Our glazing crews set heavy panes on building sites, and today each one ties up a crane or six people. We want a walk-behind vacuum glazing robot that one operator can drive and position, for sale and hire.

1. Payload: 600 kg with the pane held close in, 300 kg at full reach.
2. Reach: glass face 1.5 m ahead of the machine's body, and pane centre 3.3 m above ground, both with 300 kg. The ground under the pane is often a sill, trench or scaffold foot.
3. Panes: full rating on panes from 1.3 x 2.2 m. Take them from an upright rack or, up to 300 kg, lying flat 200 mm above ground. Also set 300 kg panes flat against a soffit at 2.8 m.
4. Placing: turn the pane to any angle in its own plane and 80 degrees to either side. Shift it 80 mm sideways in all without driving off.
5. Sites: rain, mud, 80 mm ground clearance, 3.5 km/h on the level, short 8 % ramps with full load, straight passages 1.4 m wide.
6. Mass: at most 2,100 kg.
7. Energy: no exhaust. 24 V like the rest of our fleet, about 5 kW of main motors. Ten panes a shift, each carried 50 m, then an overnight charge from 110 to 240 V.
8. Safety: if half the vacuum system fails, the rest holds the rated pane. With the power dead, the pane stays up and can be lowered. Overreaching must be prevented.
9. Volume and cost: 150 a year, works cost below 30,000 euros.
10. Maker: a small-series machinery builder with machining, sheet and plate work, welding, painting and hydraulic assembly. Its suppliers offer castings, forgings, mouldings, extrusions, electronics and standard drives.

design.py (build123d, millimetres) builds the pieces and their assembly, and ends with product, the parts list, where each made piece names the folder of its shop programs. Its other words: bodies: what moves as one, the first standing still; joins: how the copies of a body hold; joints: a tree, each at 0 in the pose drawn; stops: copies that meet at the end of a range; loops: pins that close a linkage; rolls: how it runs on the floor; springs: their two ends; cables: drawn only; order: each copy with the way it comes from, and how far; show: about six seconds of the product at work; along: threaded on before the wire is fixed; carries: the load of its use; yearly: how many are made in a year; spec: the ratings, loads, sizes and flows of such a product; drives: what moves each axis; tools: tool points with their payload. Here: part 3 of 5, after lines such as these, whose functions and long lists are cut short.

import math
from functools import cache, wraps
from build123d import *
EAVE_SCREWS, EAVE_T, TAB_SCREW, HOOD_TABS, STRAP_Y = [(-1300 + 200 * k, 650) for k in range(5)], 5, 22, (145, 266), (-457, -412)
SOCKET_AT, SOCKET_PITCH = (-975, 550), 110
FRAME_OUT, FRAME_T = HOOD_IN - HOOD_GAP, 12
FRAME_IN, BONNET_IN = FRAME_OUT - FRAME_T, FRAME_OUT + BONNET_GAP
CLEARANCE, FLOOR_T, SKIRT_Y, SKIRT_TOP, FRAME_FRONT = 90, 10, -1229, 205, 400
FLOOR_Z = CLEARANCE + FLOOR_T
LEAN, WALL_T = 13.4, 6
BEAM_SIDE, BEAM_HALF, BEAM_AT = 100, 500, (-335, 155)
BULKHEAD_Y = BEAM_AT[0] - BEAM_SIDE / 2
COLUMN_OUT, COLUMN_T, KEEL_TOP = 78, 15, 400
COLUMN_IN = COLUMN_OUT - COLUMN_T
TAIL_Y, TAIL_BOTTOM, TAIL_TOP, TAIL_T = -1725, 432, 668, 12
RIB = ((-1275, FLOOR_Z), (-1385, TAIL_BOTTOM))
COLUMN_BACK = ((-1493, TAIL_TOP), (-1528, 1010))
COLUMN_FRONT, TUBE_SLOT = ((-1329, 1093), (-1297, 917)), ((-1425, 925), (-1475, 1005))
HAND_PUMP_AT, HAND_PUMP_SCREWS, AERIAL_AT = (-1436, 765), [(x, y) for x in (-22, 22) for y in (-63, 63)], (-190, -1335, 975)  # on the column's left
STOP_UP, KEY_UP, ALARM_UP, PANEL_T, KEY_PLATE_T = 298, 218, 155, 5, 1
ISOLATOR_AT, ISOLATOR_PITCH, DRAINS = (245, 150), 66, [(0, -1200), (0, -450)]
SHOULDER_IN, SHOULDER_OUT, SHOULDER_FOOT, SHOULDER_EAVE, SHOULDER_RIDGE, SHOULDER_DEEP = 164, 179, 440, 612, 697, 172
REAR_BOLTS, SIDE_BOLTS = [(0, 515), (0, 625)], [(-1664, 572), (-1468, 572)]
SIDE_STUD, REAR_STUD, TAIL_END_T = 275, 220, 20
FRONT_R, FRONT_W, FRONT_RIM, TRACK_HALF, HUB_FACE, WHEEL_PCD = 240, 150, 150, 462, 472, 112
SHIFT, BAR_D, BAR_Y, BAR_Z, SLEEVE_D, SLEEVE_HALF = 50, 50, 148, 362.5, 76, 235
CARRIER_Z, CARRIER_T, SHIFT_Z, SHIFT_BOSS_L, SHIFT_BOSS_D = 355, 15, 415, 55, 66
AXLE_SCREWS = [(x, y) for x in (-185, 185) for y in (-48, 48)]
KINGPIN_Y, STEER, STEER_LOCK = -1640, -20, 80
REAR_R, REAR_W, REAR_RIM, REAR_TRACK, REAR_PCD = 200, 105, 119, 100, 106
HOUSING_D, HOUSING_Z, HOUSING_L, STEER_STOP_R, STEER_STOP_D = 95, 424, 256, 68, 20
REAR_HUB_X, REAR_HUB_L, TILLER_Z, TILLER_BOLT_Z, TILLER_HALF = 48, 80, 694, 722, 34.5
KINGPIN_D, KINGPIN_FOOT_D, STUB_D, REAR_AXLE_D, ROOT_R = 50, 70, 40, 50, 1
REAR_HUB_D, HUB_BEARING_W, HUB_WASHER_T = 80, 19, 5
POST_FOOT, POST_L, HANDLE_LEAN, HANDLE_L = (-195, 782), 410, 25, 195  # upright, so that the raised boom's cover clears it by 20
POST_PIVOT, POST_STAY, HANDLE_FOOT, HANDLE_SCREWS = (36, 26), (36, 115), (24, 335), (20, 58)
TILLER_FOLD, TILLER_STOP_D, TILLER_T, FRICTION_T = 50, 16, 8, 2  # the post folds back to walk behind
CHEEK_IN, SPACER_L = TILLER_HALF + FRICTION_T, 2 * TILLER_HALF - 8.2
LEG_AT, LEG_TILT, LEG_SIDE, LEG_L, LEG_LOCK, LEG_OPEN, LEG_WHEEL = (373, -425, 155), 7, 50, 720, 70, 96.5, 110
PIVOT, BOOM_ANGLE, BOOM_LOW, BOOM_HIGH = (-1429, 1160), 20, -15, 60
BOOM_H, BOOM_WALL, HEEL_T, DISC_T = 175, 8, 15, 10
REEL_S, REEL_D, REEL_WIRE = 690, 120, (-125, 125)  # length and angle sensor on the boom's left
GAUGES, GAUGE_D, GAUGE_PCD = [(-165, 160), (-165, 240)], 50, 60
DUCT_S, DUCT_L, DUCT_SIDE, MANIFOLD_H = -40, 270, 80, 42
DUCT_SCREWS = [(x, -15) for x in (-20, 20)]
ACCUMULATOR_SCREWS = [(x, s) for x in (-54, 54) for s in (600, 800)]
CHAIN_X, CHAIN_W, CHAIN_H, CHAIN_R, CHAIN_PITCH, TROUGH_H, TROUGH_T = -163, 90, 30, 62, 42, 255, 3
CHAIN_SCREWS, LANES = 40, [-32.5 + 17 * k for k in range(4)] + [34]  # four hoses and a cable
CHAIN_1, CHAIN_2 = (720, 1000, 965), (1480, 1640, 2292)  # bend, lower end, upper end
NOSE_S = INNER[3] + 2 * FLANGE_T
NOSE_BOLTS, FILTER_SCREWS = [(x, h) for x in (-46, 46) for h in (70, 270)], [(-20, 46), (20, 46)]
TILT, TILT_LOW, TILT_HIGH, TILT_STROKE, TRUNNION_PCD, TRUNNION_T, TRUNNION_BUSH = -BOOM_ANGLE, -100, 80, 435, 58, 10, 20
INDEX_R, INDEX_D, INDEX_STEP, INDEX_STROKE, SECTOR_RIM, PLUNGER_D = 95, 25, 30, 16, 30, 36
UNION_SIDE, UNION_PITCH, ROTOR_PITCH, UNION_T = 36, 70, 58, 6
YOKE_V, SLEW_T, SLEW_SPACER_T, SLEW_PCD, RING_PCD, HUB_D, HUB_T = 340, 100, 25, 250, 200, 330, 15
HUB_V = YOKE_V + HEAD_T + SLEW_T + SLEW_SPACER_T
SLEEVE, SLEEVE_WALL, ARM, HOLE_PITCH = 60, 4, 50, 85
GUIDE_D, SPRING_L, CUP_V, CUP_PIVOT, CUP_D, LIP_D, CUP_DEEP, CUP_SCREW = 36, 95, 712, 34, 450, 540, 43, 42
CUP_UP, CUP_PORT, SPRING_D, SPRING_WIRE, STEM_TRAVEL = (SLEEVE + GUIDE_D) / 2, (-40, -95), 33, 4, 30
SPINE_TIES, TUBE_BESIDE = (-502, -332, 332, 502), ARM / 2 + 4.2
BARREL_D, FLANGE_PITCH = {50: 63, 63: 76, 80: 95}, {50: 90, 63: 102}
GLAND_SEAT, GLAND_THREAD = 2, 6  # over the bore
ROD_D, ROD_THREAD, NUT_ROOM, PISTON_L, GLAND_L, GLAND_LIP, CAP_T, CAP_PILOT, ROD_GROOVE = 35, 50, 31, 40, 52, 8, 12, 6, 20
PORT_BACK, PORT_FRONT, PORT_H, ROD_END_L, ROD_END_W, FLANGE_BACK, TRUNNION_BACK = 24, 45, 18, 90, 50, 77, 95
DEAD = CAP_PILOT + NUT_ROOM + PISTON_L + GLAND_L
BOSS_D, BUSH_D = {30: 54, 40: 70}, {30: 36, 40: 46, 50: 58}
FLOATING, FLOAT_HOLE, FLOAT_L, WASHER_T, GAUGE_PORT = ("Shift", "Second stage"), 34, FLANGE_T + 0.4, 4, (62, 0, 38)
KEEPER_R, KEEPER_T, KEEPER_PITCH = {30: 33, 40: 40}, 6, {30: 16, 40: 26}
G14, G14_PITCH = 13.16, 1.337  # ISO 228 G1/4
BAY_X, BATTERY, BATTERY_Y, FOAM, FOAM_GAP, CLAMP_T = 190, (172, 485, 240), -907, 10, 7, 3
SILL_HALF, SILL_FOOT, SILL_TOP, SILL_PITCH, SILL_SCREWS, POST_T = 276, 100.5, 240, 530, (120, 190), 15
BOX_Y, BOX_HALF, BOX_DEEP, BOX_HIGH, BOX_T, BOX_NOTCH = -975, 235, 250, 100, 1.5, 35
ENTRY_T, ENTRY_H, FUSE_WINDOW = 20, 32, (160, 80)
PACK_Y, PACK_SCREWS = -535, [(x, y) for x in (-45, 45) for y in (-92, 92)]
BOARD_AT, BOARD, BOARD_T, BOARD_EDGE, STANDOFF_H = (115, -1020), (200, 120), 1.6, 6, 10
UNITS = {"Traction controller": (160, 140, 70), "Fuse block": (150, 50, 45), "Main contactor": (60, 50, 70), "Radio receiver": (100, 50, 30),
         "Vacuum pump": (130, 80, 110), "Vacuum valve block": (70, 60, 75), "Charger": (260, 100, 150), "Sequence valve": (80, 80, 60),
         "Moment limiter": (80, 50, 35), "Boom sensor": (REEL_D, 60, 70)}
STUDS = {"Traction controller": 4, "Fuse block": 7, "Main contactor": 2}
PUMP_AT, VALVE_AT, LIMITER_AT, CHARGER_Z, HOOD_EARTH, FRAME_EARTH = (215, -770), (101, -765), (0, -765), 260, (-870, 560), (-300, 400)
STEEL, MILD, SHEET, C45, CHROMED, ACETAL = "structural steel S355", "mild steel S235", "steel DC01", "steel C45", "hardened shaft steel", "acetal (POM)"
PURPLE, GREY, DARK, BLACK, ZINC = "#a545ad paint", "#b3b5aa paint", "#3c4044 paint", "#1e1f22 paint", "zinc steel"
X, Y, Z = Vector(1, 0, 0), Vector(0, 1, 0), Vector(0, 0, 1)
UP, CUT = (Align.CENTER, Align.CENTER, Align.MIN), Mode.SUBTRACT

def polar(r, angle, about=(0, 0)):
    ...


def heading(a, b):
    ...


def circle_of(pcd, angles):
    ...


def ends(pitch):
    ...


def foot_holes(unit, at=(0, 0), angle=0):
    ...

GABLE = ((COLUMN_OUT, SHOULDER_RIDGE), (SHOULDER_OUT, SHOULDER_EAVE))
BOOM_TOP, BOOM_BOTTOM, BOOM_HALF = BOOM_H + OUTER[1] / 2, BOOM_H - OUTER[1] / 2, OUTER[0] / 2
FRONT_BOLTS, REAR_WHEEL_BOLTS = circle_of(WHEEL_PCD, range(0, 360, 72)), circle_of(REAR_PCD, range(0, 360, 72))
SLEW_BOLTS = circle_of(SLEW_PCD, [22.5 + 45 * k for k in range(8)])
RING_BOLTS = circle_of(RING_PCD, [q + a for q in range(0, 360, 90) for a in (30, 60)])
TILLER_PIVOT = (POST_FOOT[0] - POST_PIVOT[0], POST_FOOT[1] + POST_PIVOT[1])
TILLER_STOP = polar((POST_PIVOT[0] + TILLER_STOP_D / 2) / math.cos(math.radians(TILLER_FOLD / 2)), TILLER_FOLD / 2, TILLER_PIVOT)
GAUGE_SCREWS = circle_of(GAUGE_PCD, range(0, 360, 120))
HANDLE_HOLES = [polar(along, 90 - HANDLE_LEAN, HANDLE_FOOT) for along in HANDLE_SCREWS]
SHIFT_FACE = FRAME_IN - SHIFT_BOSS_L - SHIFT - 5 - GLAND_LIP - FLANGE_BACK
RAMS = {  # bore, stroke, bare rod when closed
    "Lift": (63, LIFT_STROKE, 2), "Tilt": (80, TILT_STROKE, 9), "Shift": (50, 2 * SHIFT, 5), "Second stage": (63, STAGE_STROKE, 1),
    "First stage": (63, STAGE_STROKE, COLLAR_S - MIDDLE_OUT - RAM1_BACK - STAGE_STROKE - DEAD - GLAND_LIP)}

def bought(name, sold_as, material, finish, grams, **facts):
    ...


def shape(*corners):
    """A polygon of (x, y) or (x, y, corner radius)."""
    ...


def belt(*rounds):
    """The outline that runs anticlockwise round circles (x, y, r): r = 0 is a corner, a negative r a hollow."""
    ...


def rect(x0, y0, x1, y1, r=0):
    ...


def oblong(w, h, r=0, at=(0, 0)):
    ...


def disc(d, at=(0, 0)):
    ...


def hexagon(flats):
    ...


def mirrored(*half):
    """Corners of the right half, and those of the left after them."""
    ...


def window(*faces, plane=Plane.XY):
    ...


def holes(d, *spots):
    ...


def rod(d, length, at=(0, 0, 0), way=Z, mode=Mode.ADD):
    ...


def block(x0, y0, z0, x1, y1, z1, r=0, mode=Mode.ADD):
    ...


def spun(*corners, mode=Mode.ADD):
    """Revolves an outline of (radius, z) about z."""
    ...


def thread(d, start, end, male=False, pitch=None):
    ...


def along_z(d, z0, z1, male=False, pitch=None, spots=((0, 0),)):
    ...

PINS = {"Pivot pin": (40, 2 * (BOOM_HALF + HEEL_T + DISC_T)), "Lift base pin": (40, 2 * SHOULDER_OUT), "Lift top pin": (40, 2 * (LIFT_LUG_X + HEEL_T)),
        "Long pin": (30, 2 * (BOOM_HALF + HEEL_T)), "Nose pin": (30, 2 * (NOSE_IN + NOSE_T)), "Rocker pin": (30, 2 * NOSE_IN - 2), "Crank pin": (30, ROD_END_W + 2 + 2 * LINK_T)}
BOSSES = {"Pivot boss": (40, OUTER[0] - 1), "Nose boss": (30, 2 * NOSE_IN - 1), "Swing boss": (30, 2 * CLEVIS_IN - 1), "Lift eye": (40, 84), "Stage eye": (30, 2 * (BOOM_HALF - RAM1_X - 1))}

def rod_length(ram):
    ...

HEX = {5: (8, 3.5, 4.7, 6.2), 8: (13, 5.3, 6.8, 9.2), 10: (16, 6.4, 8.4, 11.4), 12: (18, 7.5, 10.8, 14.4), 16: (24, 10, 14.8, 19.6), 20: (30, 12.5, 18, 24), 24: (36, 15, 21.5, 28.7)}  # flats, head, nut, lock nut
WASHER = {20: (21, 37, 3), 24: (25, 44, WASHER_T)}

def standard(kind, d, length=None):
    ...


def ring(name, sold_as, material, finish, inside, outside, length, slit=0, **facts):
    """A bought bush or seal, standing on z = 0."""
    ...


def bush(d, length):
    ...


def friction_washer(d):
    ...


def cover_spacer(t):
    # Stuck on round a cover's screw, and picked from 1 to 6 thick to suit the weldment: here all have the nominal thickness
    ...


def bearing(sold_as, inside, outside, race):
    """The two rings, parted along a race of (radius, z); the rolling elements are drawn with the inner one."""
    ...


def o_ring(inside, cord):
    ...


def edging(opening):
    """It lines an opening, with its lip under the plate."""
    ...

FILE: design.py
@bought("Tray edging", f"self-adhesive edge strip for {BOX_T} mm sheet", "rubber EPDM", "black rubber", 15)
def make_tray_edging():
    with BuildPart() as p:
        block(-190, -BOX_T / 2 - 2, -7, 190, BOX_T / 2 + 2, 2)
        block(-190, -BOX_T / 2, -7, 190, BOX_T / 2, 0, mode=CUT)
    return p.part


@bought("Entry foam", f"self-adhesive EPDM foam strip {ENTRY_T} x {ENTRY_H}, for cable entries", "foam", "black rubber", 30)
def make_entry_foam():  # the cables lie squeezed between one on the tray and one in the lid
    with BuildPart() as p:
        block(1 - BOX_HALF, -ENTRY_T / 2, 0, BOX_HALF - 1, ENTRY_T / 2, ENTRY_H)
    return p.part


@bought("Fuse lid", f"push-in blind grommet {FUSE_WINDOW[0]} x {FUSE_WINDOW[1]} with a pull tab", "rubber EPDM", "black rubber", 50)
def make_fuse_lid():
    with BuildPart() as p:
        for over, z, t in ((4, 0, 2), (0, -BOX_T, BOX_T), (0.8, -BOX_T - 1.5, 1.5)):
            extrude(Pos(0, 0, z) * oblong(FUSE_WINDOW[0] + 2 * over, FUSE_WINDOW[1] + 2 * over, 10 + over), t)
        extrude(oblong(FUSE_WINDOW[0] - 8, FUSE_WINDOW[1] - 8, 6), -5, mode=CUT)
        block(-FUSE_WINDOW[0] / 2, -12, 0, 3 - FUSE_WINDOW[0] / 2, 12, 16)
    return p.part


@bought("Bearing nut", "self-locking bearing nut KMK 9 M45x1.5", C45, "blackened steel", 150, threads=along_z(45, 0, 13, pitch=1.5))
def make_bearing_nut():
    with BuildPart() as p:
        extrude(disc(65) - disc(45), 13)
        window(*[oblong(6, 6, 0, spot) for spot in circle_of(65, range(0, 360, 90))])
    return p.part


def rod_end(d):
    with BuildPart() as p:
        rod(BOSS_D[d] + 4, ROD_END_W, (-ROD_END_W / 2, 0, ROD_END_L), X)
        rod(42, ROD_END_L - 10)
        rod(d + 0.05, ROD_END_W, (-ROD_END_W / 2, 0, ROD_END_L), X, CUT)
        rod(24, ROD_THREAD + 4, mode=CUT)
    return p.part


@bought("Rod end 30", "hydraulic rod end, bushed, bore 30, M24", C45, DARK, 1050, threads=along_z(24, 0, ROD_THREAD + 4))
def make_rod_end_30():
    return rod_end(30)


@bought("Rod end 40", "hydraulic rod end, bushed, bore 40, M24", C45, DARK, 1450, threads=along_z(24, 0, ROD_THREAD + 4))
def make_rod_end_40():
    return rod_end(40)


@bought("Hose elbow", "hose elbow G1/4", MILD, ZINC, 45, threads=along_z(G14, 0, -9, True, G14_PITCH))
def make_hose_elbow():
    with BuildPart() as p:
        rod(G14, 9, way=-Z)
        block(-9, -9, 0, 9, 9, 20, 3)
        rod(15, 28, (0, 0, 12), X)
        rod(5.5, 21, (0, 0, -9), mode=CUT)
        rod(5.5, 30, (-2, 0, 12), X, CUT)
    return p.part


@bought("Holding valve", "double counterbalance valve, banjo G1/4, with gauge port, 21 MPa", "aluminium 6061-T6", ZINC, 750,
        threads=along_z(G14, 0, -9, True, G14_PITCH) + along_z(G14, GAUGE_PORT[2], GAUGE_PORT[2] - 10, pitch=G14_PITCH, spots=[GAUGE_PORT[:2]]))
def make_holding_valve():
    with BuildPart() as p:
        rod(G14, 9, way=-Z)
        rod(20, 6)
        block(-16, -28, 6, 90, 28, 38, 3)
        for y in (-16, 16):
            rod(20, 16, (90, y, 22), X)
        extrude(Pos(0, 0, 38) * hexagon(19), 8)
        rod(5.5, 33, (0, 0, -9), mode=CUT)
        rod(5.5, 22, (0, -3, 22), Y, CUT)
        rod(5.5, 106, (0, 16, 22), X, CUT)
        rod(G14, 10, GAUGE_PORT, -Z, CUT)
    return p.part


@bought("Port plug", "screw plug G1/4 with seal", MILD, ZINC, 15, threads=along_z(G14, 0, -9, True, G14_PITCH))
def make_port_plug():
    with BuildPart() as p:
        rod(G14, 9, way=-Z)
        rod(18, 4)
        extrude(Pos(0, 0, -2) * hexagon(6), 6, mode=CUT)
    return p.part


@bought("Pressure sensor", "pressure sensor G1/4, 0 to 25 MPa, 4 to 20 mA", MILD, ZINC, 90, threads=along_z(G14, 0, -9, True, G14_PITCH))
def make_pressure_sensor():
    with BuildPart() as p:
        rod(G14, 9, way=-Z)
        extrude(hexagon(24), 14)
        rod(23, 45)
    return p.part


# ---------------------------------------------------------------- wheels and transaxle
def tyre(r, w, rim, lugs):
    with BuildPart() as p:
        half = [(rim - 10, w / 2 - 14), (rim + 1, w / 2 - 14), (rim + 1, w / 2 - 9), ((r + rim) / 2, w / 2 + 3, 60), (r - 5, w / 2 - 8, 20), (r, w / 8)]
        spun(*half, *[(c[0], -c[1], *c[2:]) for c in half[::-1]])
        for z in (-0.28 * w, -0.1 * w, 0.1 * w, 0.28 * w):
            spun((r - 8, z - 2), (r + 1, z - 2), (r + 1, z + 2), (r - 8, z + 2), mode=CUT)
        for side in (0, 1):
            notches = [Rot(0, 0, 360 * (k + side / 2) / lugs) * rect(r - 10, -3, r + 5, 3) for k in range(lugs)]
            extrude([Pos(0, 0, (0.05 * w, -0.65 * w)[side]) * notch for notch in notches], 0.6 * w, mode=CUT)
    return p.part


def rim(rim_r, w, face, thick, centre, bolts, bolt_d):
    with BuildPart() as p:
        seat, lip = w / 2 - 14, w / 2 - 7
        spun((centre / 2, face), (rim_r - 16, face), (rim_r - 16, -lip), (rim_r, -lip), (rim_r, -seat), (rim_r - 10, -seat), (rim_r - 10, seat), (rim_r, seat), (rim_r, lip, 3), (rim_r - 14, lip, 5),
             (rim_r - 20, face + thick + 12, 6), (rim_r - 42, face + thick, 10), (centre / 2, face + thick))
        holes(bolt_d + 1, *bolts)
    return p.part


FRONT_WHEEL, REAR_WHEEL = "solid rubber wheel 480 x 150 on a steel rim", "solid rubber wheel 400 x 105 on a steel rim"
REAR_FACE = REAR_HUB_X + 62 - REAR_TRACK


@bought("Front tyre", FRONT_WHEEL, "rubber NR", "#55534e rubber", 19000)
def make_front_tyre():
    return tyre(FRONT_R, FRONT_W, FRONT_RIM, 40)


@bought("Front rim", FRONT_WHEEL, MILD, GREY, 9000)
def make_front_rim():
    return rim(FRONT_RIM, FRONT_W, HUB_FACE - TRACK_HALF, 8, 70.2, FRONT_BOLTS, 12)


@bought("Rear tyre", REAR_WHEEL, "rubber NR", "#55534e rubber", 9500)
def make_rear_tyre():
    return tyre(REAR_R, REAR_W, REAR_RIM, 36)


@bought("Rear rim", REAR_WHEEL, MILD, GREY, 4000)
def make_rear_rim():
    return rim(REAR_RIM, REAR_W, REAR_FACE, 6, REAR_HUB_D + 0.4, REAR_WHEEL_BOLTS, 10)


@bought("Leg wheel", "nylon wheel 110 x 40, plain bore 20", "PA6", "#d9cdbd plastic", 380)
def make_leg_wheel():
    with BuildPart() as p:
        spun((10.1, 0), (LEG_WHEEL / 2, 0, 6), (LEG_WHEEL / 2, 40, 6), (10.1, 40))
    return p.part


TRANSAXLE = "transaxle gear motor 24 V 3 kW, 60:1, with differential, spring brake and speed sensor"
MOTOR_AT = (-185, 215)


@bought("Transaxle", TRANSAXLE, "cast iron", BLACK, 78000, threads=along_z(12, CARRIER_Z, CARRIER_Z - 28, spots=AXLE_SCREWS))
def make_transaxle():
    with BuildPart() as p:
        rod(70, 2 * (HUB_FACE - 20), (20 - HUB_FACE, 0, FRONT_R), X)
        extrude(Plane.YZ.offset(-130) * belt((0, FRONT_R, 100), (*MOTOR_AT, 85)), 110)
        rod(160, 210, (-20, *MOTOR_AT), X)
        rod(130, 45, (190, *MOTOR_AT), X)
        block(40, MOTOR_AT[0] - 30, 280, 130, MOTOR_AT[0] + 30, 308, 5)
        for x in (-185, 185):
            extrude(Plane.YZ.offset(x - 30) * belt((0, FRONT_R, 45), (66, CARRIER_Z - 35, 0), (66, CARRIER_Z, 0), (-66, CARRIER_Z, 0), (-66, CARRIER_Z - 35, 0)), 60)
        for i in (1, -1):
            rod(40.1, 150, (i * (HUB_FACE - 20), 0, FRONT_R), -i * X, CUT)
        for spot in AXLE_SCREWS:
            rod(12, 28, (*spot, CARRIER_Z), -Z, CUT)
    return p.part


@bought("Drive hub", TRANSAXLE, "alloy steel 42CrMo4", "blackened steel", 4000, threads=along_z(12, 0, -19, spots=FRONT_BOLTS))
def make_drive_hub():
    with BuildPart() as p:
        rod(40, 169, way=-Z)
        rod(145, 19.9, way=-Z)
        rod(70, 22)
        holes(12, *FRONT_BOLTS)
    return p.part


# ---------------------------------------------------------------- power, hydraulics, vacuum and controls
def footed(name):
    """The foot of a cased unit, with two screw holes."""
    length, width, height = UNITS[name]
    block(-length / 2 - 17, -width / 2, 0, length / 2 + 17, width / 2, 4, 5)
    holes(6.6, *foot_holes(name))
    return length / 2, width / 2, height


def studs(name):
    (length, width, _), count = UNITS[name], STUDS.get(name, 0)
    return [((2 * k + 1 - count) * length / 2 / count, width / 2 - 14) for k in range(count)]


def cased(name):
    with BuildPart() as p:
        x, y, z = footed(name)
        block(-x, -y, 0, x, y, z - 12 * (name in STUDS), 6)
        for spot in studs(name):
            rod(8, z, (*spot, 0))
    return p.part

@bought("Traction controller", "traction motor controller 24 V 250 A with brake output and inhibit input", "aluminium A380", "black plastic", 1700)
def make_traction_controller():
    return cased("Traction controller")


@bought("Fuse block", "fuse block 24 V: 300 A main, 160 A pump, five live and two switched ways, minus bar", "PA6-GF30 V0", "black plastic", 450)
def make_fuse_block():
    return cased("Fuse block")


@bought("Main contactor", "sealed contactor 24 V 400 A", "PA6-GF30 V0", "black plastic", 650)
def make_main_contactor():
    return cased("Main contactor")


@bought("Radio receiver", "proportional radio remote receiver 24 V with aerial socket, stop relay and two-button release relay", "ABS", "#d8b020 plastic", 250)
def make_radio_receiver():
    return cased("Radio receiver")


@bought("Aerial", "whip aerial 433 MHz on an M12 bulkhead base, with coaxial lead, IP67", "TPU", "black plastic", 70, threads=along_z(12, 0, -12, True))
def make_aerial():
    with BuildPart() as p:
        spun((0, -12), (6, -12), (6, 0), (8, 0), (7, 35), (4, 45), (3, 175, 2), (0, 175))
        extrude(hexagon(19), 7)
    return p.part


@bought("Moment limiter", "load moment limiter 24 V, two channels, for boom length, boom angle and three pressures, with two relay outputs", "aluminium A380", "aluminium", 300)
def make_moment_limiter():
    return cased("Moment limiter")


@bought("Boom sensor", "boom length and angle sensor 24 V: draw-wire reel 2.5 m with inclinometer, IP67", "PA6-GF30", "black plastic", 900)
def make_boom_sensor():
    with BuildPart() as p:
        _, _, z = footed("Boom sensor")
        spun((0, 0), (REEL_D / 2, 0), (REEL_D / 2, z, 8), (0, z))
        rod(14, REEL_D / 2, (0, BOOM_H - REEL_WIRE[1], -BOOM_HALF - REEL_WIRE[0]), X)
    return p.part


HAND_PUMP_PORTS = [(40, -42, z) for z in (20, 45)]


@bought("Hand pump", "hydraulic hand pump 25 cm3 a double stroke, with check valves, relief 16 MPa and telescopic lever 260 to 600", "cast iron", DARK, 3600)
def make_hand_pump():  # its lever is stowed upright, and is worked out to the left
    with BuildPart() as p:
        block(-33, -75, 0, 33, 75, 8, 6)
        holes(9, *HAND_PUMP_SCREWS)
        block(-25, -52, 0, 25, 52, 60, 4)
        for spot in HAND_PUMP_PORTS:
            rod(16, 20, spot, -X)
        rod(26, 45, (0, 52, 45), Y)
        rod(20, 260, (0, 52, 45), Y)
    return p.part


@bought("Charger", "battery charger 110-240 V AC to 24 V 25 A with mains fuse and drive interlock", "aluminium 6063-T6", "aluminium", 3500)
def make_charger():
    return cased("Charger")


@bought("Sequence valve", "telescope sequence valve G1/4 for two stages", MILD, ZINC, 2200)
def make_sequence_valve():
    return cased("Sequence valve")


@bought("Vacuum valve block", "vacuum block: check valve and pump switch on the tank side, 24 V latching suction and release valve, warning switch on the cup side", "aluminium 6061-T6", "aluminium", 650)
def make_vacuum_valve_block():
    with BuildPart() as p:
        x, y, z = footed("Vacuum valve block")
        block(-x, -y, 0, x, y, 35, 3)
        rod(32, z, (-16, 0, 0))
        block(5, -15, 35, x, 15, 65, 2)
    return p.part


@bought("Vacuum pump", "diaphragm vacuum pump 24 V 60 W, 40 l/min", "aluminium A380", "aluminium", 1900)
def make_vacuum_pump():
    with BuildPart() as p:
        x, y, z = footed("Vacuum pump")
        rod(64, 80, (-15, 0, 35), X)
        block(-x, -y, 0, -10, y, z - 20, 8)
        rod(54, z, (-38, 0, 0))
    return p.part


TERMINAL = 200


@bought("Battery", "sealed lead-acid battery 12 V 150 Ah, M8 terminals", "ABS", "#2a2c30 plastic", 44000)
def make_battery():
    with BuildPart() as p:
        extrude(oblong(*BATTERY[:2], 6), BATTERY[2])
        for y in (-TERMINAL, TERMINAL):
            rod(20, 12, (0, y, BATTERY[2]))
    return p.part


@bought("Foam strip", "self-adhesive EPDM foam strip 10 x 10", "foam", "black rubber", 2)
def make_foam_strip():  # squeezed by 30 %
    with BuildPart() as p:
        block(-50, -FOAM / 2, 0, 50, FOAM / 2, FOAM)
    return p.part


@bought("Earth stud", "weld stud M6 x 14 with its nut", MILD, ZINC, 8)
def make_earth_stud():
    with BuildPart() as p:
        rod(12, 4)
        extrude(hexagon(10), 10)
        rod(6, 14)
    return p.part


POWER_PACK = "hydraulic power pack 24 V 2 kW, 3.2 cm3 pump, 6 l tank, proportional flow regulator 0.3 to 9 l/min, four solenoid sections with detented hand levers, ports for hand pump and accumulator, relief 16 MPa"
REGULATOR_END, DAMPER_PORT, SENSOR_PORT = (0, -135, 60), (0, -95, 120), (24, -75, 150)  # the sensor's is in the line to the lift cylinders' rod sides
HAND_PORTS = [(-26, -95, z) for z in (100, 140)]  # from the tank, and to the spools behind the flow regulator
PACK_PORTS = [(x, y) for y in (-60, -30, 0, 30, 60) for x in (-20, 20)]  # telescope, tilt, each lift cylinder, side shift


@bought("Power pack", POWER_PACK, "aluminium 6061-T6", "aluminium", 19000, threads=[thread(G14, SENSOR_PORT, Vector(SENSOR_PORT) + Y * 10, pitch=G14_PITCH)])
def make_power_pack():
    with BuildPart() as p:
        block(-58, -104, 0, 58, 104, 6, 6)
        holes(9, *PACK_SCREWS)
        block(-40, -75, 6, 40, 75, 195, 4)
        rod(128, 200, (40, 0, 80), X)
        rod(110, 30, (240, 0, 80), X)
        block(120, -25, 135, 190, 25, 180, 5)  # start contactor
        for x, y in PACK_PORTS:
            rod(16, 20, (x, y, 195))
        for y in (-54, -18, 18, 54):
            rod(32, 190, (-95, y, 174), X)  # a coil at each end of each spool
            rod(8, 180, (-90, y, 174), Z / 10 - X)  # and its hand lever, which reaches over the tank to the hatch
            rod(18, 30, (-260, y, 191), Z / 10 - X)
        rod(36, 62, REGULATOR_END, Y)  # the flow regulator's coil
        for spot in (DAMPER_PORT, *HAND_PORTS):
            rod(16, 22, spot, Y)
        rod(G14, 10, SENSOR_PORT, Y, CUT)
    return p.part


@bought("Oil tank", POWER_PACK, "HDPE", "#e8e6dc plastic", 6500)
def make_oil_tank():
    with BuildPart() as p:
        rod(120, 62, (-40, 0, 85), -X)
        extrude(Plane.YZ.offset(-295) * rect(-112, 4, 112, 152, 20), 195)
        rod(40, 60, (-235, -78, 128), Z - X - Y / 2)  # the filler faces the hatch
    return p.part


def panel_device(collar, knob, high):
    with BuildPart() as p:
        rod(22, 16, way=-Z)
        rod(19, 40, way=-Z)
        spun((0, 0), (collar / 2, 0), (collar / 2, 6), (11, 6), (11, high - 14), (knob / 2, high - 14), (knob / 2, high, 6), (0, high))
    return p.part


PANEL_THREAD = along_z(22, 0, -16, True, 1.5)


@bought("Panel nut", "fixing nut M22x1.5 for panel devices", "PA6", "black plastic", 4, threads=along_z(22, 0, 8, pitch=1.5))
def make_panel_nut():
    with BuildPart() as p:
        extrude(hexagon(27) - disc(22), 8)
    return p.part


@bought("Stop button", "emergency stop button M22, two break contacts", "PA6", "#d8202c plastic", 70, threads=PANEL_THREAD)
def make_stop_button():
    return panel_device(56, 42, 44)


@bought("Key switch", "key switch M22, 24 V", "zinc", "chrome", 80, threads=PANEL_THREAD)
def make_key_switch():
    return panel_device(48, 26, 22)


@bought("Vacuum alarm", "flashing lamp with buzzer M22, 24 V, with its own back-up cell; it sounds when its loop opens", "PC", "#e08a20 plastic", 45, threads=PANEL_THREAD)
def make_vacuum_alarm():
    return panel_device(30, 28, 22)


@bought("Battery isolator", "battery isolator 24 V 300 A with removable key", "PA6-GF30 V0", "#d8202c plastic", 280)
def make_battery_isolator():
    with BuildPart() as p:
        extrude(oblong(ISOLATOR_PITCH + 16, 58, 12), 4)
        rod(48, 45, way=-Z)
        for x, _ in ends(24):
            rod(10, 60, (x, 0, 0), -Z)
        rod(26, 20)
        block(-5, -24, 20, 5, 24, 42, 4)
        holes(5.5, *ends(ISOLATOR_PITCH))
    return p.part


@bought("Vacuum gauge", "vacuum gauge 50 mm, -1 to 0 bar, front flange, back push-in for 6 mm tube", "stainless steel 304", "steel", 110)
def make_vacuum_gauge():
    with BuildPart() as p:
        spun((0, -40), (6, -40), (6, -26), (GAUGE_D / 2, -26), (GAUGE_D / 2, 0), (35.5, 0), (35.5, 2), (26, 2), (26, 6, 2), (0, 6))
        holes(3.4, *GAUGE_SCREWS)
    return p.part


@bought("Display", "battery charge, hour and fault meter 24 V", "ABS", "#9a9c98 plastic", 160)
def make_display():
    with BuildPart() as p:
        block(-38, -58, 0, 38, 58, 4, 5)
        block(-25, -40, -28, 25, 40, 0, 2)
        holes(3.4, (0, -49), (0, 49))
    return p.part


@bought("Charging socket", "mains inlet 230 V 16 A with spring flap, IP44", "PA6", "#2c2c30 plastic", 260)
def make_charging_socket():
    with BuildPart() as p:
        block(-68, -66, 0, 68, 66, 5, 10)
        extrude(shape((-46, -62, 8), (46, -62, 8), (46, 50, 15), (15, 62), (15, 80, 5), (-15, 80, 5), (-15, 62), (-46, 50, 15)), 34)
        rod(48, 18, way=-Z)
        holes(5.5, *ends(SOCKET_PITCH))
    return p.part


@bought("Remote control", "radio remote control with stop button and two-button vacuum release", "ABS", "#b9afa4 plastic", 900)
def make_remote_control():
    with BuildPart() as p:
        extrude(Plane.XZ.offset(-42) * shape((-50, 0, 12), (50, 0, 12), (50, 180, 45), (-50, 130, 30)), 84)
        fillet(p.faces().filter_by(Axis.Y).edges(), 10)
    return p.part


TILLER_HEAD = "tiller head 24 V with butterfly throttle and anti-crush button"


@bought("Tiller head", TILLER_HEAD, "PA6-GF30", "black plastic", 1100, threads=[thread(8, (i * 25.8, 0, -20), (i * 8, 0, -20)) for i in (1, -1)])
def make_tiller_head():
    with BuildPart() as p:
        block(-25.8, -15.8, -40, 25.8, 15.8, 0, 5)
        block(-40, -28, 0, 40, 28, 115, 14)
        extrude(Plane.XZ.offset(-13) * (shape(*mirrored((30, 2), (125, 25, 30), (125, 88, 25))) - shape(*mirrored((30, 26), (101, 42, 10), (101, 62, 9)))), 26)
        for i in (1, -1):
            rod(8, 17.8, (i * 25.8, 0, -20), -i * X, CUT)
    return p.part


@bought("Anti-crush button", TILLER_HEAD, "PA6", "#d8505c plastic", 60)
def make_anti_crush_button():
    with BuildPart() as p:
        extrude(Plane.YZ.offset(-42) * shape((-34, 115), (34, 115), (34, 145, 22), (-34, 145, 22)), 84)
    return p.part


@bought("Throttle wing", TILLER_HEAD, "PA6", "#e8a040 plastic", 20)
def make_throttle_wing():
    with BuildPart() as p:
        extrude(belt((0, 0, 13), (34, 0, 8), (0, 0, 13), (-34, 0, 8)), 26)
    return p.part


@bought("Lock pin", "ball lock pin 12 x 72", "stainless steel 304", "steel", 110)
def make_lock_pin():
    with BuildPart() as p:
        spun((0, -80), (5.95, -80, 1), (5.95, 0), (11, 0), (11, 14), (19, 18, 3), (19, 28, 4), (0, 28))
    return p.part


@bought("Standoff", "hexagon standoff M3x10, male and female", "brass C360", "brass", 2, threads=along_z(3, 0, -6, True) + along_z(3, STANDOFF_H, 2))
def make_standoff():
    with BuildPart() as p:
        extrude(hexagon(5.5), STANDOFF_H)
        rod(3, 6, way=-Z)
        rod(3, STANDOFF_H - 2, (0, 0, 2), mode=CUT)
    return p.part


@bought("Boom manifold", "hose junction block, six ways G1/4", "aluminium 6061-T6", "aluminium", 1000)
def make_boom_manifold():
    with BuildPart() as p:
        block(-70, DUCT_S, 0, 70, DUCT_S + 60, MANIFOLD_H, 3)
        holes(9, *DUCT_SCREWS)
        for s in (DUCT_S + 14, DUCT_S + 46):
            rod(20, 45, (70, s, 30), X)
            rod(20, 62, (108, s, 40), -Z)
    return p.part


@bought("Accumulator", "hydraulic piston accumulator 1 l, 21 MPa, precharged to 5 MPa, on feet", MILD, DARK, 6400)
def make_accumulator():
    """Ahead of the flow regulator, it takes the jerk out of the pump's starts. It holds no load and is no reserve: the hand pump lets a pane down."""
    with BuildPart() as p:
        rod(72, 380, (0, 480, -46), Y)
        rod(88, 110, (0, 465, -46), Y)
        rod(30, 10, (0, 455, -46), Y)
        for _, s in ACCUMULATOR_SCREWS[:2]:
            block(-66, s - 15, -6, 66, s + 15, 0, 3)
            block(-25, s - 15, -30, 25, s + 15, 0)
        holes(9, *ACCUMULATOR_SCREWS)
    return p.part


FILTER_AT = (NOSE_S + 20, -12)


@bought("Vacuum filter", "twin vacuum filter and water trap G1/4", "aluminium 6061-T6", "#cdbfa8 paint", 1400)
def make_vacuum_filter():
    with BuildPart() as p:
        rod(66, 200, (-80, *FILTER_AT), X)
        rod(78, 55, (120, *FILTER_AT), X)
        block(-32, NOSE_S, 0, 32, NOSE_S + 6, 58)
        for x in (134, 162):
            rod(22, 85, (x, *FILTER_AT))
        for x, h in FILTER_SCREWS:
            rod(9, 6, (x, NOSE_S, h), Y, CUT)
    return p.part


def drag_chain(bend, low_end, top_end):
    with BuildPart() as p:
        core, half = CHAIN_R - CHAIN_H, CHAIN_W / 2
        band = shape((low_end, 0), (low_end, CHAIN_H), (bend - core, CHAIN_H, core), (bend - core, CHAIN_R + core, core), (top_end, CHAIN_R + core), (top_end, 2 * CHAIN_R),
                     (bend - CHAIN_R, 2 * CHAIN_R, CHAIN_R), (bend - CHAIN_R, 0, CHAIN_R))
        extrude([Plane.YZ.offset(x) * band for x in (-half, half - 5)], 5)
        bars = [oblong(14, 3, 0, (s, CHAIN_R + way * r)) for way, end in ((-1, low_end - 7), (1, top_end - 50)) for s in range(bend + 10, end, CHAIN_PITCH) for r in (core + 1.5, CHAIN_R - 1.5)]
        bars += [Pos(*polar(r, a, (bend, CHAIN_R))) * Rot(0, 0, a) * oblong(2, 12) for a in (120, 160, 200, 240) for r in (core + 2, CHAIN_R - 2)]
        extrude([Plane.YZ.offset(-half + 5) * link for link in bars], CHAIN_W - 10)
        dividers = [oblong(14, CHAIN_H - 6, 0, (s, 2 * CHAIN_R - CHAIN_H / 2)) for s in range(bend + 10, top_end - 50, 2 * CHAIN_PITCH)]
        extrude([Plane.YZ.offset(x + 7.5) * divider for x in LANES[:-1] for divider in dividers], 2)
        block(-half, top_end - 35, 2 * CHAIN_R - 6, half, top_end, 2 * CHAIN_R)
        for x, _ in ends(CHAIN_SCREWS):
            rod(6, 6, (x, top_end - 20, 2 * CHAIN_R), -Z, CUT)
    return p.part


def chain_threads(chain):
    return along_z(6, 2 * CHAIN_R, 2 * CHAIN_R - 6, spots=[(x, chain[2] - 20) for x, _ in ends(CHAIN_SCREWS)])


@bought("First chain", "drag chain 25 x 80, radius 47, 17 links, with dividers and end brackets", "PA6-GF30", "black plastic", 1000, threads=chain_threads(CHAIN_1))
def make_first_chain():
    return drag_chain(*CHAIN_1)


@bought("Second chain", "drag chain 25 x 80, radius 47, 27 links, with dividers and end brackets", "PA6-GF30", "black plastic", 1550, threads=chain_threads(CHAIN_2))
def make_second_chain():
    return drag_chain(*CHAIN_2)


# ---------------------------------------------------------------- head units
PLUNGER, SLEW = "spring index plunger M36x2, hardened pin 25", "worm slewing drive, gearbox 73:1 with ball race, 24 V 250 W 73 rpm brushless gear motor with built-in driver"
UNION, CUP = "rotary union, two passages, for vacuum", "vacuum cup, 450 plate with moulded lip"
WORM_AT = (-150, 40)


@bought("Plunger body", PLUNGER, C45, "blackened steel", 260, threads=along_z(PLUNGER_D, 0, -19, True, 2))
def make_plunger_body():
    with BuildPart() as p:
        rod(PLUNGER_D, 19, way=-Z)
        extrude(hexagon(41), 22)
        holes(INDEX_D + 0.05, (0, 0))
    return p.part


@bought("Plunger pin", PLUNGER, C45, "black plastic", 280)
def make_plunger_pin():
    with BuildPart() as p:
        spun((0, -19 - INDEX_STROKE), (INDEX_D / 2, -19 - INDEX_STROKE, 1), (INDEX_D / 2, 22), (15, 22), (15, 36), (25, 40, 2), (25, 54, 5), (0, 54))
    return p.part


@bought("Slew housing", SLEW, "cast iron", "#2b2233 paint", 14000, threads=along_z(12, 0, 26, spots=SLEW_BOLTS))
def make_slew_housing():
    with BuildPart() as p:
        rod(280, 70)
        rod(78, 220, (-110, *WORM_AT), X)
        rod(170.1, 40, (0, 0, 30), mode=CUT)
        holes(130, (0, 0))
        for spot in SLEW_BOLTS:
            rod(12, 26, (*spot, 0), mode=CUT)
    return p.part


@bought("Slew ring", SLEW, "alloy steel 42CrMo4", "#2b2233 paint", 6000, threads=along_z(12, SLEW_T, SLEW_T - 26, spots=RING_BOLTS))
def make_slew_ring():
    with BuildPart() as p:
        spun((65, 30.1), (85, 30.1), (85, 70.1), (125, 70.1), (125, SLEW_T), (65, SLEW_T))
        for spot in RING_BOLTS:
            rod(12, 26, (*spot, SLEW_T), -Z, CUT)
    return p.part


@bought("Slew motor", SLEW, MILD, BLACK, 3900)
def make_slew_motor():
    with BuildPart() as p:
        rod(62, 70, (110, *WORM_AT), X)
        rod(76, 145, (180, *WORM_AT), X)
    return p.part


@bought("Union body", UNION, "aluminium 6061-T6", "aluminium", 200)
def make_union_body():
    with BuildPart() as p:
        extrude(oblong(UNION_SIDE, UNION_SIDE, 3), 50, -Z)
        rod(24.1, 40, way=-Z, mode=CUT)
    return p.part


@bought("Union rotor", UNION, "stainless steel 304", "steel", 1000)
def make_union_rotor():
    with BuildPart() as p:
        reach = HUB_V - YOKE_V
        rod(24, 39.9, way=-Z)
        rod(40, reach - 0.1, (0, 0, 0.1))
        rod(ROTOR_PITCH + 14, UNION_T, (0, 0, reach), -Z)
        rod(19.9, reach + 8)
        holes(6.6, *ends(ROTOR_PITCH))
    return p.part


@bought("Cup plate", CUP, "aluminium 6061-T6", "#e4e6ea paint", 5900, threads=along_z(8, 0, 14, spots=[(0, -CUP_SCREW), (0, CUP_SCREW)]) + along_z(G14, 0, 14, pitch=G14_PITCH, spots=[CUP_PORT]))
def make_cup_plate():
    with BuildPart() as p:
        r = CUP_D / 2
        spun((0, 0), (r, 0, 4), (r, 6), (r - 8, 6), (r - 8, 10), (r, 10), (r, 14), (60, 14), (56, 18), (0, 18))
        holes(G14, CUP_PORT)
        for y in (-CUP_SCREW, CUP_SCREW):
            rod(8, 14, (0, y, 0), mode=CUT)
    return p.part


@bought("Cup lip", CUP, "rubber NBR", "#1d2024 rubber", 1600)
def make_cup_lip():
    with BuildPart() as p:
        r, lip = CUP_D / 2, LIP_D / 2
        spun((r - 8, 6), (r + 8, 6, 4), (lip, CUP_DEEP - 3), (lip, CUP_DEEP), (lip - 8, CUP_DEEP), (r, 24, 8), (r - 20, 24), (r - 20, 14), (r, 14), (r, 10), (r - 8, 10))
    return p.part


@bought("Spine tie", "cable tie 7.6 x 300", "PA6", "black plastic", 3, flexible=True)
def make_spine_tie():
    """It goes round the spine and the vacuum tube on each side of it."""
    with BuildPart() as p:
        c = ARM / 2 - 10
        rounds = [(c, -c, 10), (TUBE_BESIDE, 0, 4.3), (c, c, 10), (-c, c, 10), (-TUBE_BESIDE, 0, 4.3), (-c, -c, 10)]
        extrude(belt(*[(x, y, r + 1.5) for x, y, r in rounds]) - belt(*rounds), 3.8, both=True)
        block(-5, ARM / 2 + 0.5, -5.5, 5, ARM / 2 + 8, 5.5, 1)
    return p.part


@bought("Cup valve", "mini ball valve G1/4 with push-in for 8 mm tube", "brass CW617N", "chrome", 50, threads=along_z(G14, 0, -9, True, G14_PITCH))
def make_cup_valve():
    with BuildPart() as p:
        rod(G14, 9, way=-Z)
        extrude(hexagon(19), 38)
        block(8, -4, 14, 22, 4, 36, 2)
        holes(6, (0, 0))
    return p.part


# ---------------------------------------------------------------- where each copy goes, in the order of assembly
PLACES, BODIES, JOINS = {}, {"axle": []}, []


def axis(at, way, x_dir=None):
    """A place whose z runs along way."""
    return Location(Plane(origin=at, x_dir=x_dir, z_dir=way))


def sideways(x):
    """For a plate drawn in (y, z), from x to the right."""
    return Location(Plane.YZ.offset(x))


def across(y):
    """For a plate drawn in (x, z), from y to the rear."""
    return Location(Plane.XZ.offset(-y))


def both_sides(x, t):
    return [(1, sideways(x)), (-1, sideways(-x - t))]


def handed(i, t):
    """Turns a plate over for the left side."""
    return Location() if i > 0 else Pos(0, 0, t) * Rot(0, 180, 0)


def swung(at, angle):
    """A frame at (y, z), turned about x."""
    return Pos(0, *at) * Rot(angle, 0, 0)


def turned_over(at, angle=0):
    """Takes a place on the right side to the left, about a line through (y, z)."""
    return swung(at, angle) * Rot(0, 180, 0) * swung(at, angle).inverse()


class Bench:
    """A run of assembly steps, in the coordinates of one frame."""

    def __init__(self, body, frame=Location(), name=None, steps=None):
        self.body, self.frame, self.name, self.steps = body, frame, name, [] if steps is None else steps

    def at(self, frame=Location(), body=None):
        return Bench(body or self.body, self.frame * frame, self.name, self.steps)

    def aside(self, name, frame=Location(), body=None):
        return Bench(body or self.body, self.frame * frame, name)

    def point(self, *spot):
        return [round(v, 3) for v in (self.frame * Pos(*spot)).position]

    def way(self, way):
        return [round(v, 5) for v in (self.frame * Pos(way)).position - self.frame.position]

    def copy(self, name, place=Location(), body=None, **held):
        PLACES.setdefault(name, []).append(self.frame * place)
        copy = f"{name}-{len(PLACES[name])}"
        BODIES.setdefault(body or self.body, []).append(copy)
        for how, others in held.items():
            JOINS.extend([copy, other, how] for other in ([others] if isinstance(others, str) else others))
        return copy

    def step(self, copies, way, travel):
        """way is the side they come from, or a list of straight moves from their place outward."""
        move = {"path": [self.way(leg) for leg in way]} if isinstance(way, list) else {"from": self.way(way), "travel": travel} if way else {}
        self.steps.append({"put": list(copies), **move})
        return list(copies)

    def put(self, name, place=Location(), way=None, travel=300, body=None, **held):
        return self.step([self.copy(name, place, body, **held)], way, travel)[0]

    def mount(self, group, way, travel=300):
        self.steps.append({"group": group.name, "steps": group.steps})
        self.step(["@" + group.name], way, travel)

    def fasten(self, kind, d, length, spots, way, body=None):
        """Screws, nuts or washers whose faces bear at the spots; they come from way."""
        return self.step([self.copy(standard(kind, d, length), axis(spot, way), body) for spot in spots], way, (length or HEX[d][3]) + 12)

    def pin(self, name, at, keep, body=None):
        """A pin along x through (y, z), with its keeper on the right, pointing at the angle keep, and its cap on the left. Their screws go in with threadlocker."""
        d, span = PINS[name]
        on, tip = self.at(swung(at, keep) * axis((0, 0, 0), X, Y), body), (span + 1) / 2
        on.put(name, Location(), Z, span + 20)
        on.fasten("Cap screw", 8, 10, [(KEEPER_R[d], 0, span / 2)], Z)
        on.put(f"Pin keeper {d}", Pos(0, 0, tip), Z, 20)
        on.fasten("Cap screw", 8, 20, [(x, 0, tip + KEEPER_T) for x, _ in ends(KEEPER_PITCH[d])], Z)
        on.put(f"Pin cap {d}", axis((0, 0, -tip), -Z), -Z, 20)
        on.fasten("Hex bolt", 10, 20, [(0, 0, -tip - 6)], -Z)

    def bushes(self, host, d, length, at, span, way=X, body=None):
        return [self.put(bush(d, length), axis(Vector(at) + way * (i * span / 2), -i * way), i * way, length + 15, body, press=host) for i in (1, -1)]

    def spacers(self, cover, t, spots, way):
        """On the inside of a cover, which faces way."""
        self.step([self.copy(cover_spacer(t), axis(spot, way), glue=cover) for spot in spots], way, 20)


def cylinder(bench, name, ram, back, out, barrel_body, rod_body, eye=None, end=None):
    """Builds a cylinder whose barrel starts at the frame back, along z, with its ports toward y; the rod is out by so much.
    Gland and rod end go in with threadlocker."""
    bore, stroke, _ = RAMS[ram]
    length, r = stroke + DEAD, BARREL_D[bore] / 2
    b = bench.aside(name, back, barrel_body)
    b.barrel = b.put("Stage barrel" if "stage" in ram else f"{ram} barrel")
    if ram == "Tilt":
        collar = b.put("Trunnion ring", Pos(0, 0, length - TRUNNION_BACK), Z, 150, weld=b.barrel)
    elif not eye:
        b.put(f"Ram flange {bore}", Pos(0, 0, length - FLANGE_BACK - CAP_T), Z, 150, weld=b.barrel)
    b.cap = b.put(f"{'Eye' if eye else 'Plain'} cap {bore}", Location(), -Z, 60, weld=b.barrel)
    if eye:
        d, span = BOSSES[eye]
        centre = (0, 0, -CAP_T - BOSS_D[d] / 2)
        boss_copy = b.put(eye, axis(centre, X, Y), -Z, 60, weld=b.cap)
    b.ports = [(0, r + PORT_H, z) for z in (PORT_BACK, length - PORT_FRONT)]
    for _, _, z in b.ports:
        b.put("Port boss", axis((0, r, z), Y), Y, 60, weld=b.barrel)
    if eye:
        b.bushes(boss_copy, d, d, centre, span)
    if ram == "Tilt":
        b.bushes(collar, 30, TRUNNION_BUSH, (0, 0, length - TRUNNION_BACK), 2 * (r + TRUNNION_BUSH))
    inside = b.aside(name + " rod", body=rod_body)
    tip = CAP_PILOT + out
    b.rod = inside.put(f"{ram} rod", Pos(0, 0, tip))
    head = inside.aside(name + " gland", Pos(0, 0, length), barrel_body)
    b.gland = head.put(f"Gland {bore}")
    head.put(o_ring(bore + GLAND_SEAT - 5, 3), Pos(0, 0, 19 - GLAND_L), -Z, 40)
    head.put(ring("Rod seal", "rod seal 35 x 43 x 8, polyurethane", "TPU", "#2a62b8 rubber", ROD_D - 1, 43, 7), Pos(0, 0, 36.5 - GLAND_L), Z, 40)
    head.put("Wiper", Pos(0, 0, 53.1 - GLAND_L), Z, 20)
    inside.mount(head, -Z, length - tip + 40)
    inside.put(o_ring(21, 2), Pos(0, 0, tip + NUT_ROOM + ROD_GROOVE + 1.5), -Z, 70)
    face = inside.aside(name + " piston", Pos(0, 0, tip + NUT_ROOM))
    b.piston = face.put(f"Piston {bore}")
    face.put(ring(f"Piston seal {bore}", f"piston seal {bore} x {bore - 8} x 8, polyurethane", "TPU", "#2a62b8 rubber", bore - 8, bore + 1.2, 7), Pos(0, 0, 5.5), -Z, 30)
    face.put(ring(f"Guide ring {bore}", f"split guide ring {bore} x 1.5 x 15", "PTFE", "#7a5a3a plastic", bore - 3.1, bore - 0.06, 14.8, slit=2, flexible=True), Pos(0, 0, 19.1), Z, 40)
    inside.mount(face, -Z, 100)
    b.nut, = inside.fasten("Lock nut", 24, None, [(0, 0, tip + NUT_ROOM)], -Z)
    b.mount(inside, Z, length - tip + 20)
    b.shoulder = b.at(Pos(0, 0, tip + rod_length(ram)), rod_body)
    if end:
        b.shoulder.put(f"Rod end {end}", Location(), Z, 80)
    if ram in FLOATING:
        b.shoulder.put(standard("Washer", 24), Location(), Z, 80)
        b.shoulder.put("Float sleeve", Pos(0, 0, WASHER_T), Z, 80)
    return b


def fittings(bench, ram, valve=None, facing=-Z):
    """Elbows on a cylinder's ports, or an elbow and a holding valve."""
    on = Bench(ram.body, ram.frame, bench.name, bench.steps)
    ram.back, ram.front = on.at(axis(ram.ports[0], Y, Z if valve else facing)), on.at(axis(ram.ports[1], Y, facing))
    ram.back.put("Hose elbow", Location(), Z, 40)
    ram.front.put("Holding valve" if valve else "Hose elbow", Location(), Z, 40)
    if valve:
        ram.front.put(valve, Pos(GAUGE_PORT), Z, 30)


def floating_end(bench, ram):
    """Washer and nut on a rod whose sleeve stands in its plate."""
    end = Bench(ram.shoulder.body, ram.shoulder.frame, bench.name, bench.steps)
    for name, z in ((standard("Washer", 24), WASHER_T + FLOAT_L), (standard("Lock nut", 24), 2 * WASHER_T + FLOAT_L)):
        end.put(name, Pos(0, 0, z), Z, 60)


def ram_frame(x, start, toward, back):
    """z points from start to toward, both (y, z); the origin lies back along it, and y is the upper side."""
    return Pos(x, 0, 0) * swung(start, heading(start, toward)) * axis((0, back, 0), Y, -X)


world = Bench("chassis")

# The chassis, MAG welded
floor = world.put("Floor", Pos(0, 0, CLEARANCE))
columns = {i: world.put("Column plate", at, Z, 400, weld=floor) for i, at in both_sides(COLUMN_IN, COLUMN_T)}
cheeks = list(columns.values())
for i, at in both_sides(COLUMN_IN - FLOOR_T, FLOOR_T):
    for spot in SIDE_BOLTS:
        world.put("Ballast pad", at * Pos(*spot), -i * X, 30, weld=columns[i])
world.put("Rib plate", swung(RIB[0], heading(*RIB)) * Pos(0, 4, -FLOOR_T), -Y, 600, weld=cheeks)
tail_plates = [world.put("Tail bottom", Pos(0, 0, TAIL_BOTTOM), -Y, 400, weld=cheeks), world.put("Tail top", Pos(0, 0, TAIL_TOP - TAIL_T), -Y, 400, weld=cheeks)]
housing = world.put("Kingpin housing", Pos(0, KINGPIN_Y, HOUSING_Z), Z, 300, weld=tail_plates)
steering_stop = world.put("Steering stop", Pos(0, KINGPIN_Y + STEER_STOP_R, TAIL_TOP - TAIL_T), Z, 100, weld=tail_plates[1])
world.put("Tail end", across(TAIL_Y + TAIL_END_T), -Y, 100, weld=cheeks + tail_plates)
column_back = world.at(swung(COLUMN_BACK[0], heading(*COLUMN_BACK)))
back_plate = column_back.put("Column back", Pos(0, 0, -PANEL_T), Y, 600, weld=cheeks)
world.put("Column front", swung(COLUMN_FRONT[0], heading(*COLUMN_FRONT)) * Pos(0, 0, -FLOOR_T), Y, 300, weld=cheeks)
pivot_boss = world.put("Pivot boss", axis((0, *PIVOT), X), X, 200, weld=cheeks)
bulkhead = world.put("Bulkhead", across(BULKHEAD_Y), Y, 100, weld=[floor, *cheeks])
leaning = world.at(swung((SKIRT_Y, SKIRT_TOP), LEAN))
frames, battery_stops = {}, []
for i, at in both_sides(FRAME_IN, FRAME_T):
    skirt = world.put("Skirt", across(SKIRT_Y + FRAME_T) * handed(i, FRAME_T), i * X, 300, weld=[floor, columns[i]])
    wall = leaning.put("Rear wall" if i > 0 else "Isolator wall", across(WALL_T) * handed(i, WALL_T), i * X, 300, weld=[skirt, columns[i]])
    frames[i] = world.put("Side frame", at, i * X, 100, weld=[floor, skirt, wall, bulkhead])
    for up in HOOD_TABS:
        leaning.put("Hood tab", dict(both_sides(FRAME_OUT - WALL_T, WALL_T))[i] * Pos(0, up), i * X, 50, weld=wall)
    gusset = leaning.put("Shoulder gusset", Pos(0, 0, SHOULDER_FOOT) * handed(i, FRAME_T), i * X, 300, weld=[wall, columns[i]])
    plate = leaning.put("Shoulder plate", dict(both_sides(SHOULDER_IN, COLUMN_T))[i], i * X, 200, weld=[wall, gusset])
    slope = Pos(i * COLUMN_OUT, 0, SHOULDER_RIDGE) * Rot(0, -i * heading(*GABLE), 0) * Pos(0, 0, -WALL_T) * handed(i, WALL_T)
    leaning.put("Shoulder lid", slope, i * X, 200, weld=[wall, plate, columns[i]])
    for out, reach in ((-i * X, BATTERY[0] / 2), (Y, BATTERY[1] / 2 + FOAM_GAP), (-Y, BATTERY[1] / 2 + FOAM_GAP)):
        stop = world.at(axis(Vector(i * BAY_X, BATTERY_Y, FLOOR_Z) + out * reach, out, Z.cross(out)))
        copy = stop.put("Battery stop", Location(), Y, 30, weld=floor)
        if out.Y:
            battery_stops.append((stop, copy))
    for y, _ in ends(SILL_PITCH):
        world.put("Sill post", dict(both_sides(FRAME_IN - POST_T, POST_T))[i] * Pos(BATTERY_Y + y, 0), Z, 200, weld=[floor, frames[i]])
    for y in (-BAR_Y, BAR_Y):
        world.put("Bar ring", axis((i * FRAME_IN, y, BAR_Z), -i * X, -i * Y), Z, 200, weld=frames[i])
world.put("Shift boss", axis((FRAME_IN, 0, SHIFT_Z), -X), -X, 50, weld=frames[1])
beam = world.put("Cross beam", axis((0, *BEAM_AT), X, Y), X, 2 * BEAM_HALF, weld=[bulkhead, *frames.values()])
world.put("Front tie", across(FRAME_FRONT), Y, 100, weld=frames.values())
legs = {i: world.at(Pos(i * LEG_AT[0], *LEG_AT[1:]) * Rot(0, i * LEG_TILT, 0)) for i in (1, -1)}
leg_brackets = {i: [legs[i].put("Leg bracket", Pos(0, 0, z) * handed(i, FLOOR_T), i * X, 250, weld=beam) for z in (-36, 26)] for i in legs}
holster = world.at(Pos(-COLUMN_OUT, -1505, 946) * Rot(0, 0, 180))
shelf = holster.put("Remote shelf", Location(), X, 100, weld=columns[-1])
for y in (-50, 54):
    holster.put("Shelf cheek", across(y), X, 150, weld=shelf)
pump_seat = world.at(axis((-COLUMN_OUT - FRAME_T, *HAND_PUMP_AT), -X, -Y))
pump_seat.put("Pump pad", Pos(0, 0, -FRAME_T), Z, 50, weld=columns[-1])
world.put("Aerial bracket", Pos(AERIAL_AT) * Pos(0, 0, -FLOOR_T), -X, 50, weld=columns[-1])
world.put("Earth stud", axis((FRAME_IN, *FRAME_EARTH), -X), -X, 30, weld=frames[1])
world.bushes(pivot_boss, 40, 40, (0, *PIVOT), BOSSES["Pivot boss"][1])
world.put(edging("Tube slot"), sideways(COLUMN_IN), -X, 30, glue=columns[1])
world.put(edging("Tube slot"), turned_over(TUBE_SLOT[0], heading(*TUBE_SLOT)) * sideways(COLUMN_IN), X, 30, glue=columns[-1])
column_back.put(edging("Column window"), Pos(0, 0, -PANEL_T), -Z, 20, glue=back_plate)
for i, at in both_sides(COLUMN_IN, COLUMN_T):
    world.put(edging("Keel hole"), at, -X, 30, glue=columns[i])
    world.put(edging("Bulkhead window"), across(BULKHEAD_Y) * Pos(i * BAY_X, 0), Y, 30, glue=bulkhead)
for stop, copy in battery_stops:
    stop.put("Foam strip", Pos(0, FOAM, 0) * Rot(0, 180, 0), -Z, 20, glue=copy)

# Side shift and front axle
HAND = {1: "right", -1: "left"}
carrier = world.aside("carrier", body="axle")
carrier_plate = carrier.put("Carrier plate", Pos(0, 0, CARRIER_Z))
sleeves = [carrier.put("Carrier sleeve", axis((0, j * BAR_Y, BAR_Z), X), j * Y, 100, weld=carrier_plate) for j in (1, -1)]
carrier.put("Shift bracket", sideways(SHIFT_FACE), Z, 100, weld=carrier_plate)
for j, sleeve in zip((1, -1), sleeves):
    carrier.bushes(sleeve, 50, 50, (0, j * BAR_Y, BAR_Z), 2 * SLEEVE_HALF)
world.mount(carrier, Z, 400)
for y in (-BAR_Y, BAR_Y):
    world.put("Shift bar", axis((0, y, BAR_Z), X), X, 700)
world.fasten("Set screw", 10, 16, [(i * (FRAME_IN - 9), y, BAR_Z + BAR_D / 2 + 16) for i in (1, -1) for y in (-BAR_Y, BAR_Y)], Z)
hubs = {i: world.copy("Drive hub", axis((i * HUB_FACE, 0, FRONT_R), i * X, Y), f"{HAND[i]} wheel") for i in HAND}
transaxle = world.step([world.copy("Transaxle", body="axle"), *hubs.values()], -Z, 400)[0]
world.fasten("Hex bolt", 12, 35, [(*spot, CARRIER_Z + CARRIER_T) for spot in AXLE_SCREWS], Z, "axle")
shift_ram = cylinder(world, "shift cylinder", "Shift", axis((SHIFT_FACE + FLANGE_BACK - 2 * SHIFT - DEAD, 0, SHIFT_Z), X, Y), SHIFT, "axle", "chassis")
fittings(shift_ram, shift_ram, facing=-X)
world.mount(shift_ram, [-X * 65, Z * 300])
world.fasten("Cap screw", 10, 30, [(SHIFT_FACE - CAP_T, y, SHIFT_Z) for y, _ in ends(FLANGE_PITCH[RAMS["Shift"][0]])], -X, "axle")
floating_end(world, shift_ram)
front_tyres = {}

for i in HAND:
    wheel = world.at(axis((i * TRACK_HALF, 0, FRONT_R), i * X, Y), f"{HAND[i]} wheel")
    front_tyres[i], _ = wheel.step([wheel.copy("Front tyre"), wheel.copy("Front rim")], Z, 200)
    wheel.fasten("Hex bolt", 12, 25, [(*spot, HUB_FACE - TRACK_HALF + 8) for spot in FRONT_BOLTS], Z)

# Steering
steering = world.at(Pos(0, KINGPIN_Y, 0) * Rot(0, 0, STEER), "steering")
cone, cup = bearing("tapered roller bearing with sealing ring 32010", KINGPIN_D, 80, [(33, 0), (38, 18), (38, 20)])
for z, way in ((HOUSING_Z + 20, -Z), (HOUSING_Z + HOUSING_L - 20, Z)):
    steering.step([steering.copy(cone, axis((0, 0, z), way)), steering.copy(cup, axis((0, 0, z), way), "chassis", press=housing)], way, 60)
bogie = steering.aside("rear axle")
kingpin = bogie.put("Kingpin")
bogie.put("Rear axle", axis((0, 0, REAR_R), X), X, 250, weld=kingpin)
cone, cup = bearing("tapered roller bearing with sealing ring 32008", STUB_D, 68, [(27, 0), (32, HUB_BEARING_W - 2), (32, HUB_BEARING_W)])
rear_tyres = {}
for i in HAND:
    hub = bogie.aside(f"{HAND[i]} rear hub", axis((i * REAR_HUB_X, 0, REAR_R), i * X, Y), f"{HAND[i]} rear wheel")
    shell = hub.put("Rear hub")
    inboard, outboard = axis((0, 0, HUB_BEARING_W), -Z), Pos(0, 0, REAR_HUB_L - HUB_BEARING_W)
    hub.step([hub.copy(cone, inboard, "steering"), hub.copy(cup, inboard, press=shell)], -Z, 40)
    hub.put("Hub spacer", Pos(0, 0, HUB_BEARING_W), Z, 90, "steering")
    hub.step([hub.copy(cone, outboard, "steering"), hub.copy(cup, outboard, press=shell)], Z, 40)
    bogie.mount(hub, i * X, 150)
    bogie.put("Hub washer", axis((i * (REAR_HUB_X + REAR_HUB_L), 0, REAR_R), i * X), i * X, 50)
    bogie.fasten("Lock nut", 24, None, [(i * (REAR_HUB_X + REAR_HUB_L + HUB_WASHER_T), 0, REAR_R)], i * X)
    wheel = bogie.at(axis((i * REAR_TRACK, 0, REAR_R), i * X, Y), hub.body)
    rear_tyres[i], _ = wheel.step([wheel.copy("Rear tyre"), wheel.copy("Rear rim")], Z, 150)
    wheel.fasten("Hex bolt", 10, 16, [(*spot, REAR_FACE + 6) for spot in REAR_WHEEL_BOLTS], Z)
steering.mount(bogie, -Z, 700)
steering.put("Bearing nut", Pos(0, 0, HOUSING_Z + HOUSING_L), Z, 120)
tiller = steering.aside("tiller")
tiller_hub = tiller.put("Tiller hub")
stop_disc = tiller.put("Stop disc", Pos(0, 0, TILLER_Z + 3), -Z, 50, weld=tiller_hub)
webs = [tiller.put("Tiller web", Pos(0, 0, z), Z, 100, weld=tiller_hub) for z in (754, 800)]
tiller_cheeks = [tiller.put("Tiller cheek", at, i * X, 50, weld=webs) for i, at in both_sides(CHEEK_IN, TILLER_T)]
tiller_stop = tiller.put("Tiller stop", axis((0, *TILLER_STOP), X), X, 120, weld=tiller_cheeks[0])
post = tiller.aside("post", swung(POST_FOOT, 90), "tiller")
tiller_post = post.put("Tiller post")
for name, (depth, up) in (("Post boss", POST_PIVOT), ("Handle spacer", POST_STAY)):
    post.put(name, axis((0, up, depth), X), Z, 80, weld=tiller_post)
handle = post.at(swung(HANDLE_FOOT[::-1], HANDLE_LEAN - 90))
stalk = handle.aside("handle")
handle_tube = stalk.put("Tiller handle")
for z in HANDLE_SCREWS:
    stalk.put("Handle spacer", axis((0, 0, z), X), X, 80, weld=handle_tube)
handle.mount(stalk, Z, 150)
grip = handle.at(Pos(0, 0, HANDLE_L))
tiller_head = grip.step([grip.copy("Tiller head"), grip.copy("Anti-crush button"), *[grip.copy("Throttle wing", axis((i * 40, 0, 102), i * X, Y)) for i in HAND]], Z, 80)[0]
for i in HAND:
    grip.fasten("Button screw", 8, 20, [(i * 30, 0, -20)], i * X)
post.fasten("Button screw", 8, 80, [(TILLER_HALF, up, depth) for depth, up in [POST_STAY, *HANDLE_HOLES]], X)
post.fasten("Lock nut", 8, None, [(-TILLER_HALF, up, depth) for depth, up in [POST_STAY, *HANDLE_HOLES]], -X)
tiller.mount(post, -Y, 150)
tiller_washers = tiller.step([tiller.copy(friction_washer(40), axis((i * TILLER_HALF, *TILLER_PIVOT), i * X)) for i in HAND], -Y, 100)
tiller.fasten("Hex bolt", 12, 110, [(CHEEK_IN + TILLER_T, *TILLER_PIVOT)], X)
tiller.fasten("Lock nut", 12, None, [(-CHEEK_IN - TILLER_T, *TILLER_PIVOT)], -X)
steering.mount(tiller, [Z * 80, -Y * 400])
steering.fasten("Hex bolt", 10, 65, [(26, 0, TILLER_BOLT_Z)], X)
steering.fasten("Lock nut", 10, None, [(-26, 0, TILLER_BOLT_Z)], -X)

# The ballast plates are hung one by one on studs, which go in with threadlocker


def ballast(name, places, way, length, roots, pack):
    """The studs start at roots, and the pack's outer face lies so far from there."""
    world.step([world.copy(standard("Stud", 20, length), axis(Vector(root) + way * length, way)) for root in roots], way, 60)
    for place in places:
        world.put(name, place, way, 300)
    for kind, lift in (("Washer", 0), ("Nut", WASHER[20][2])):
        world.fasten(kind, 20, None, [Vector(root) + way * (pack + lift) for root in roots], way)
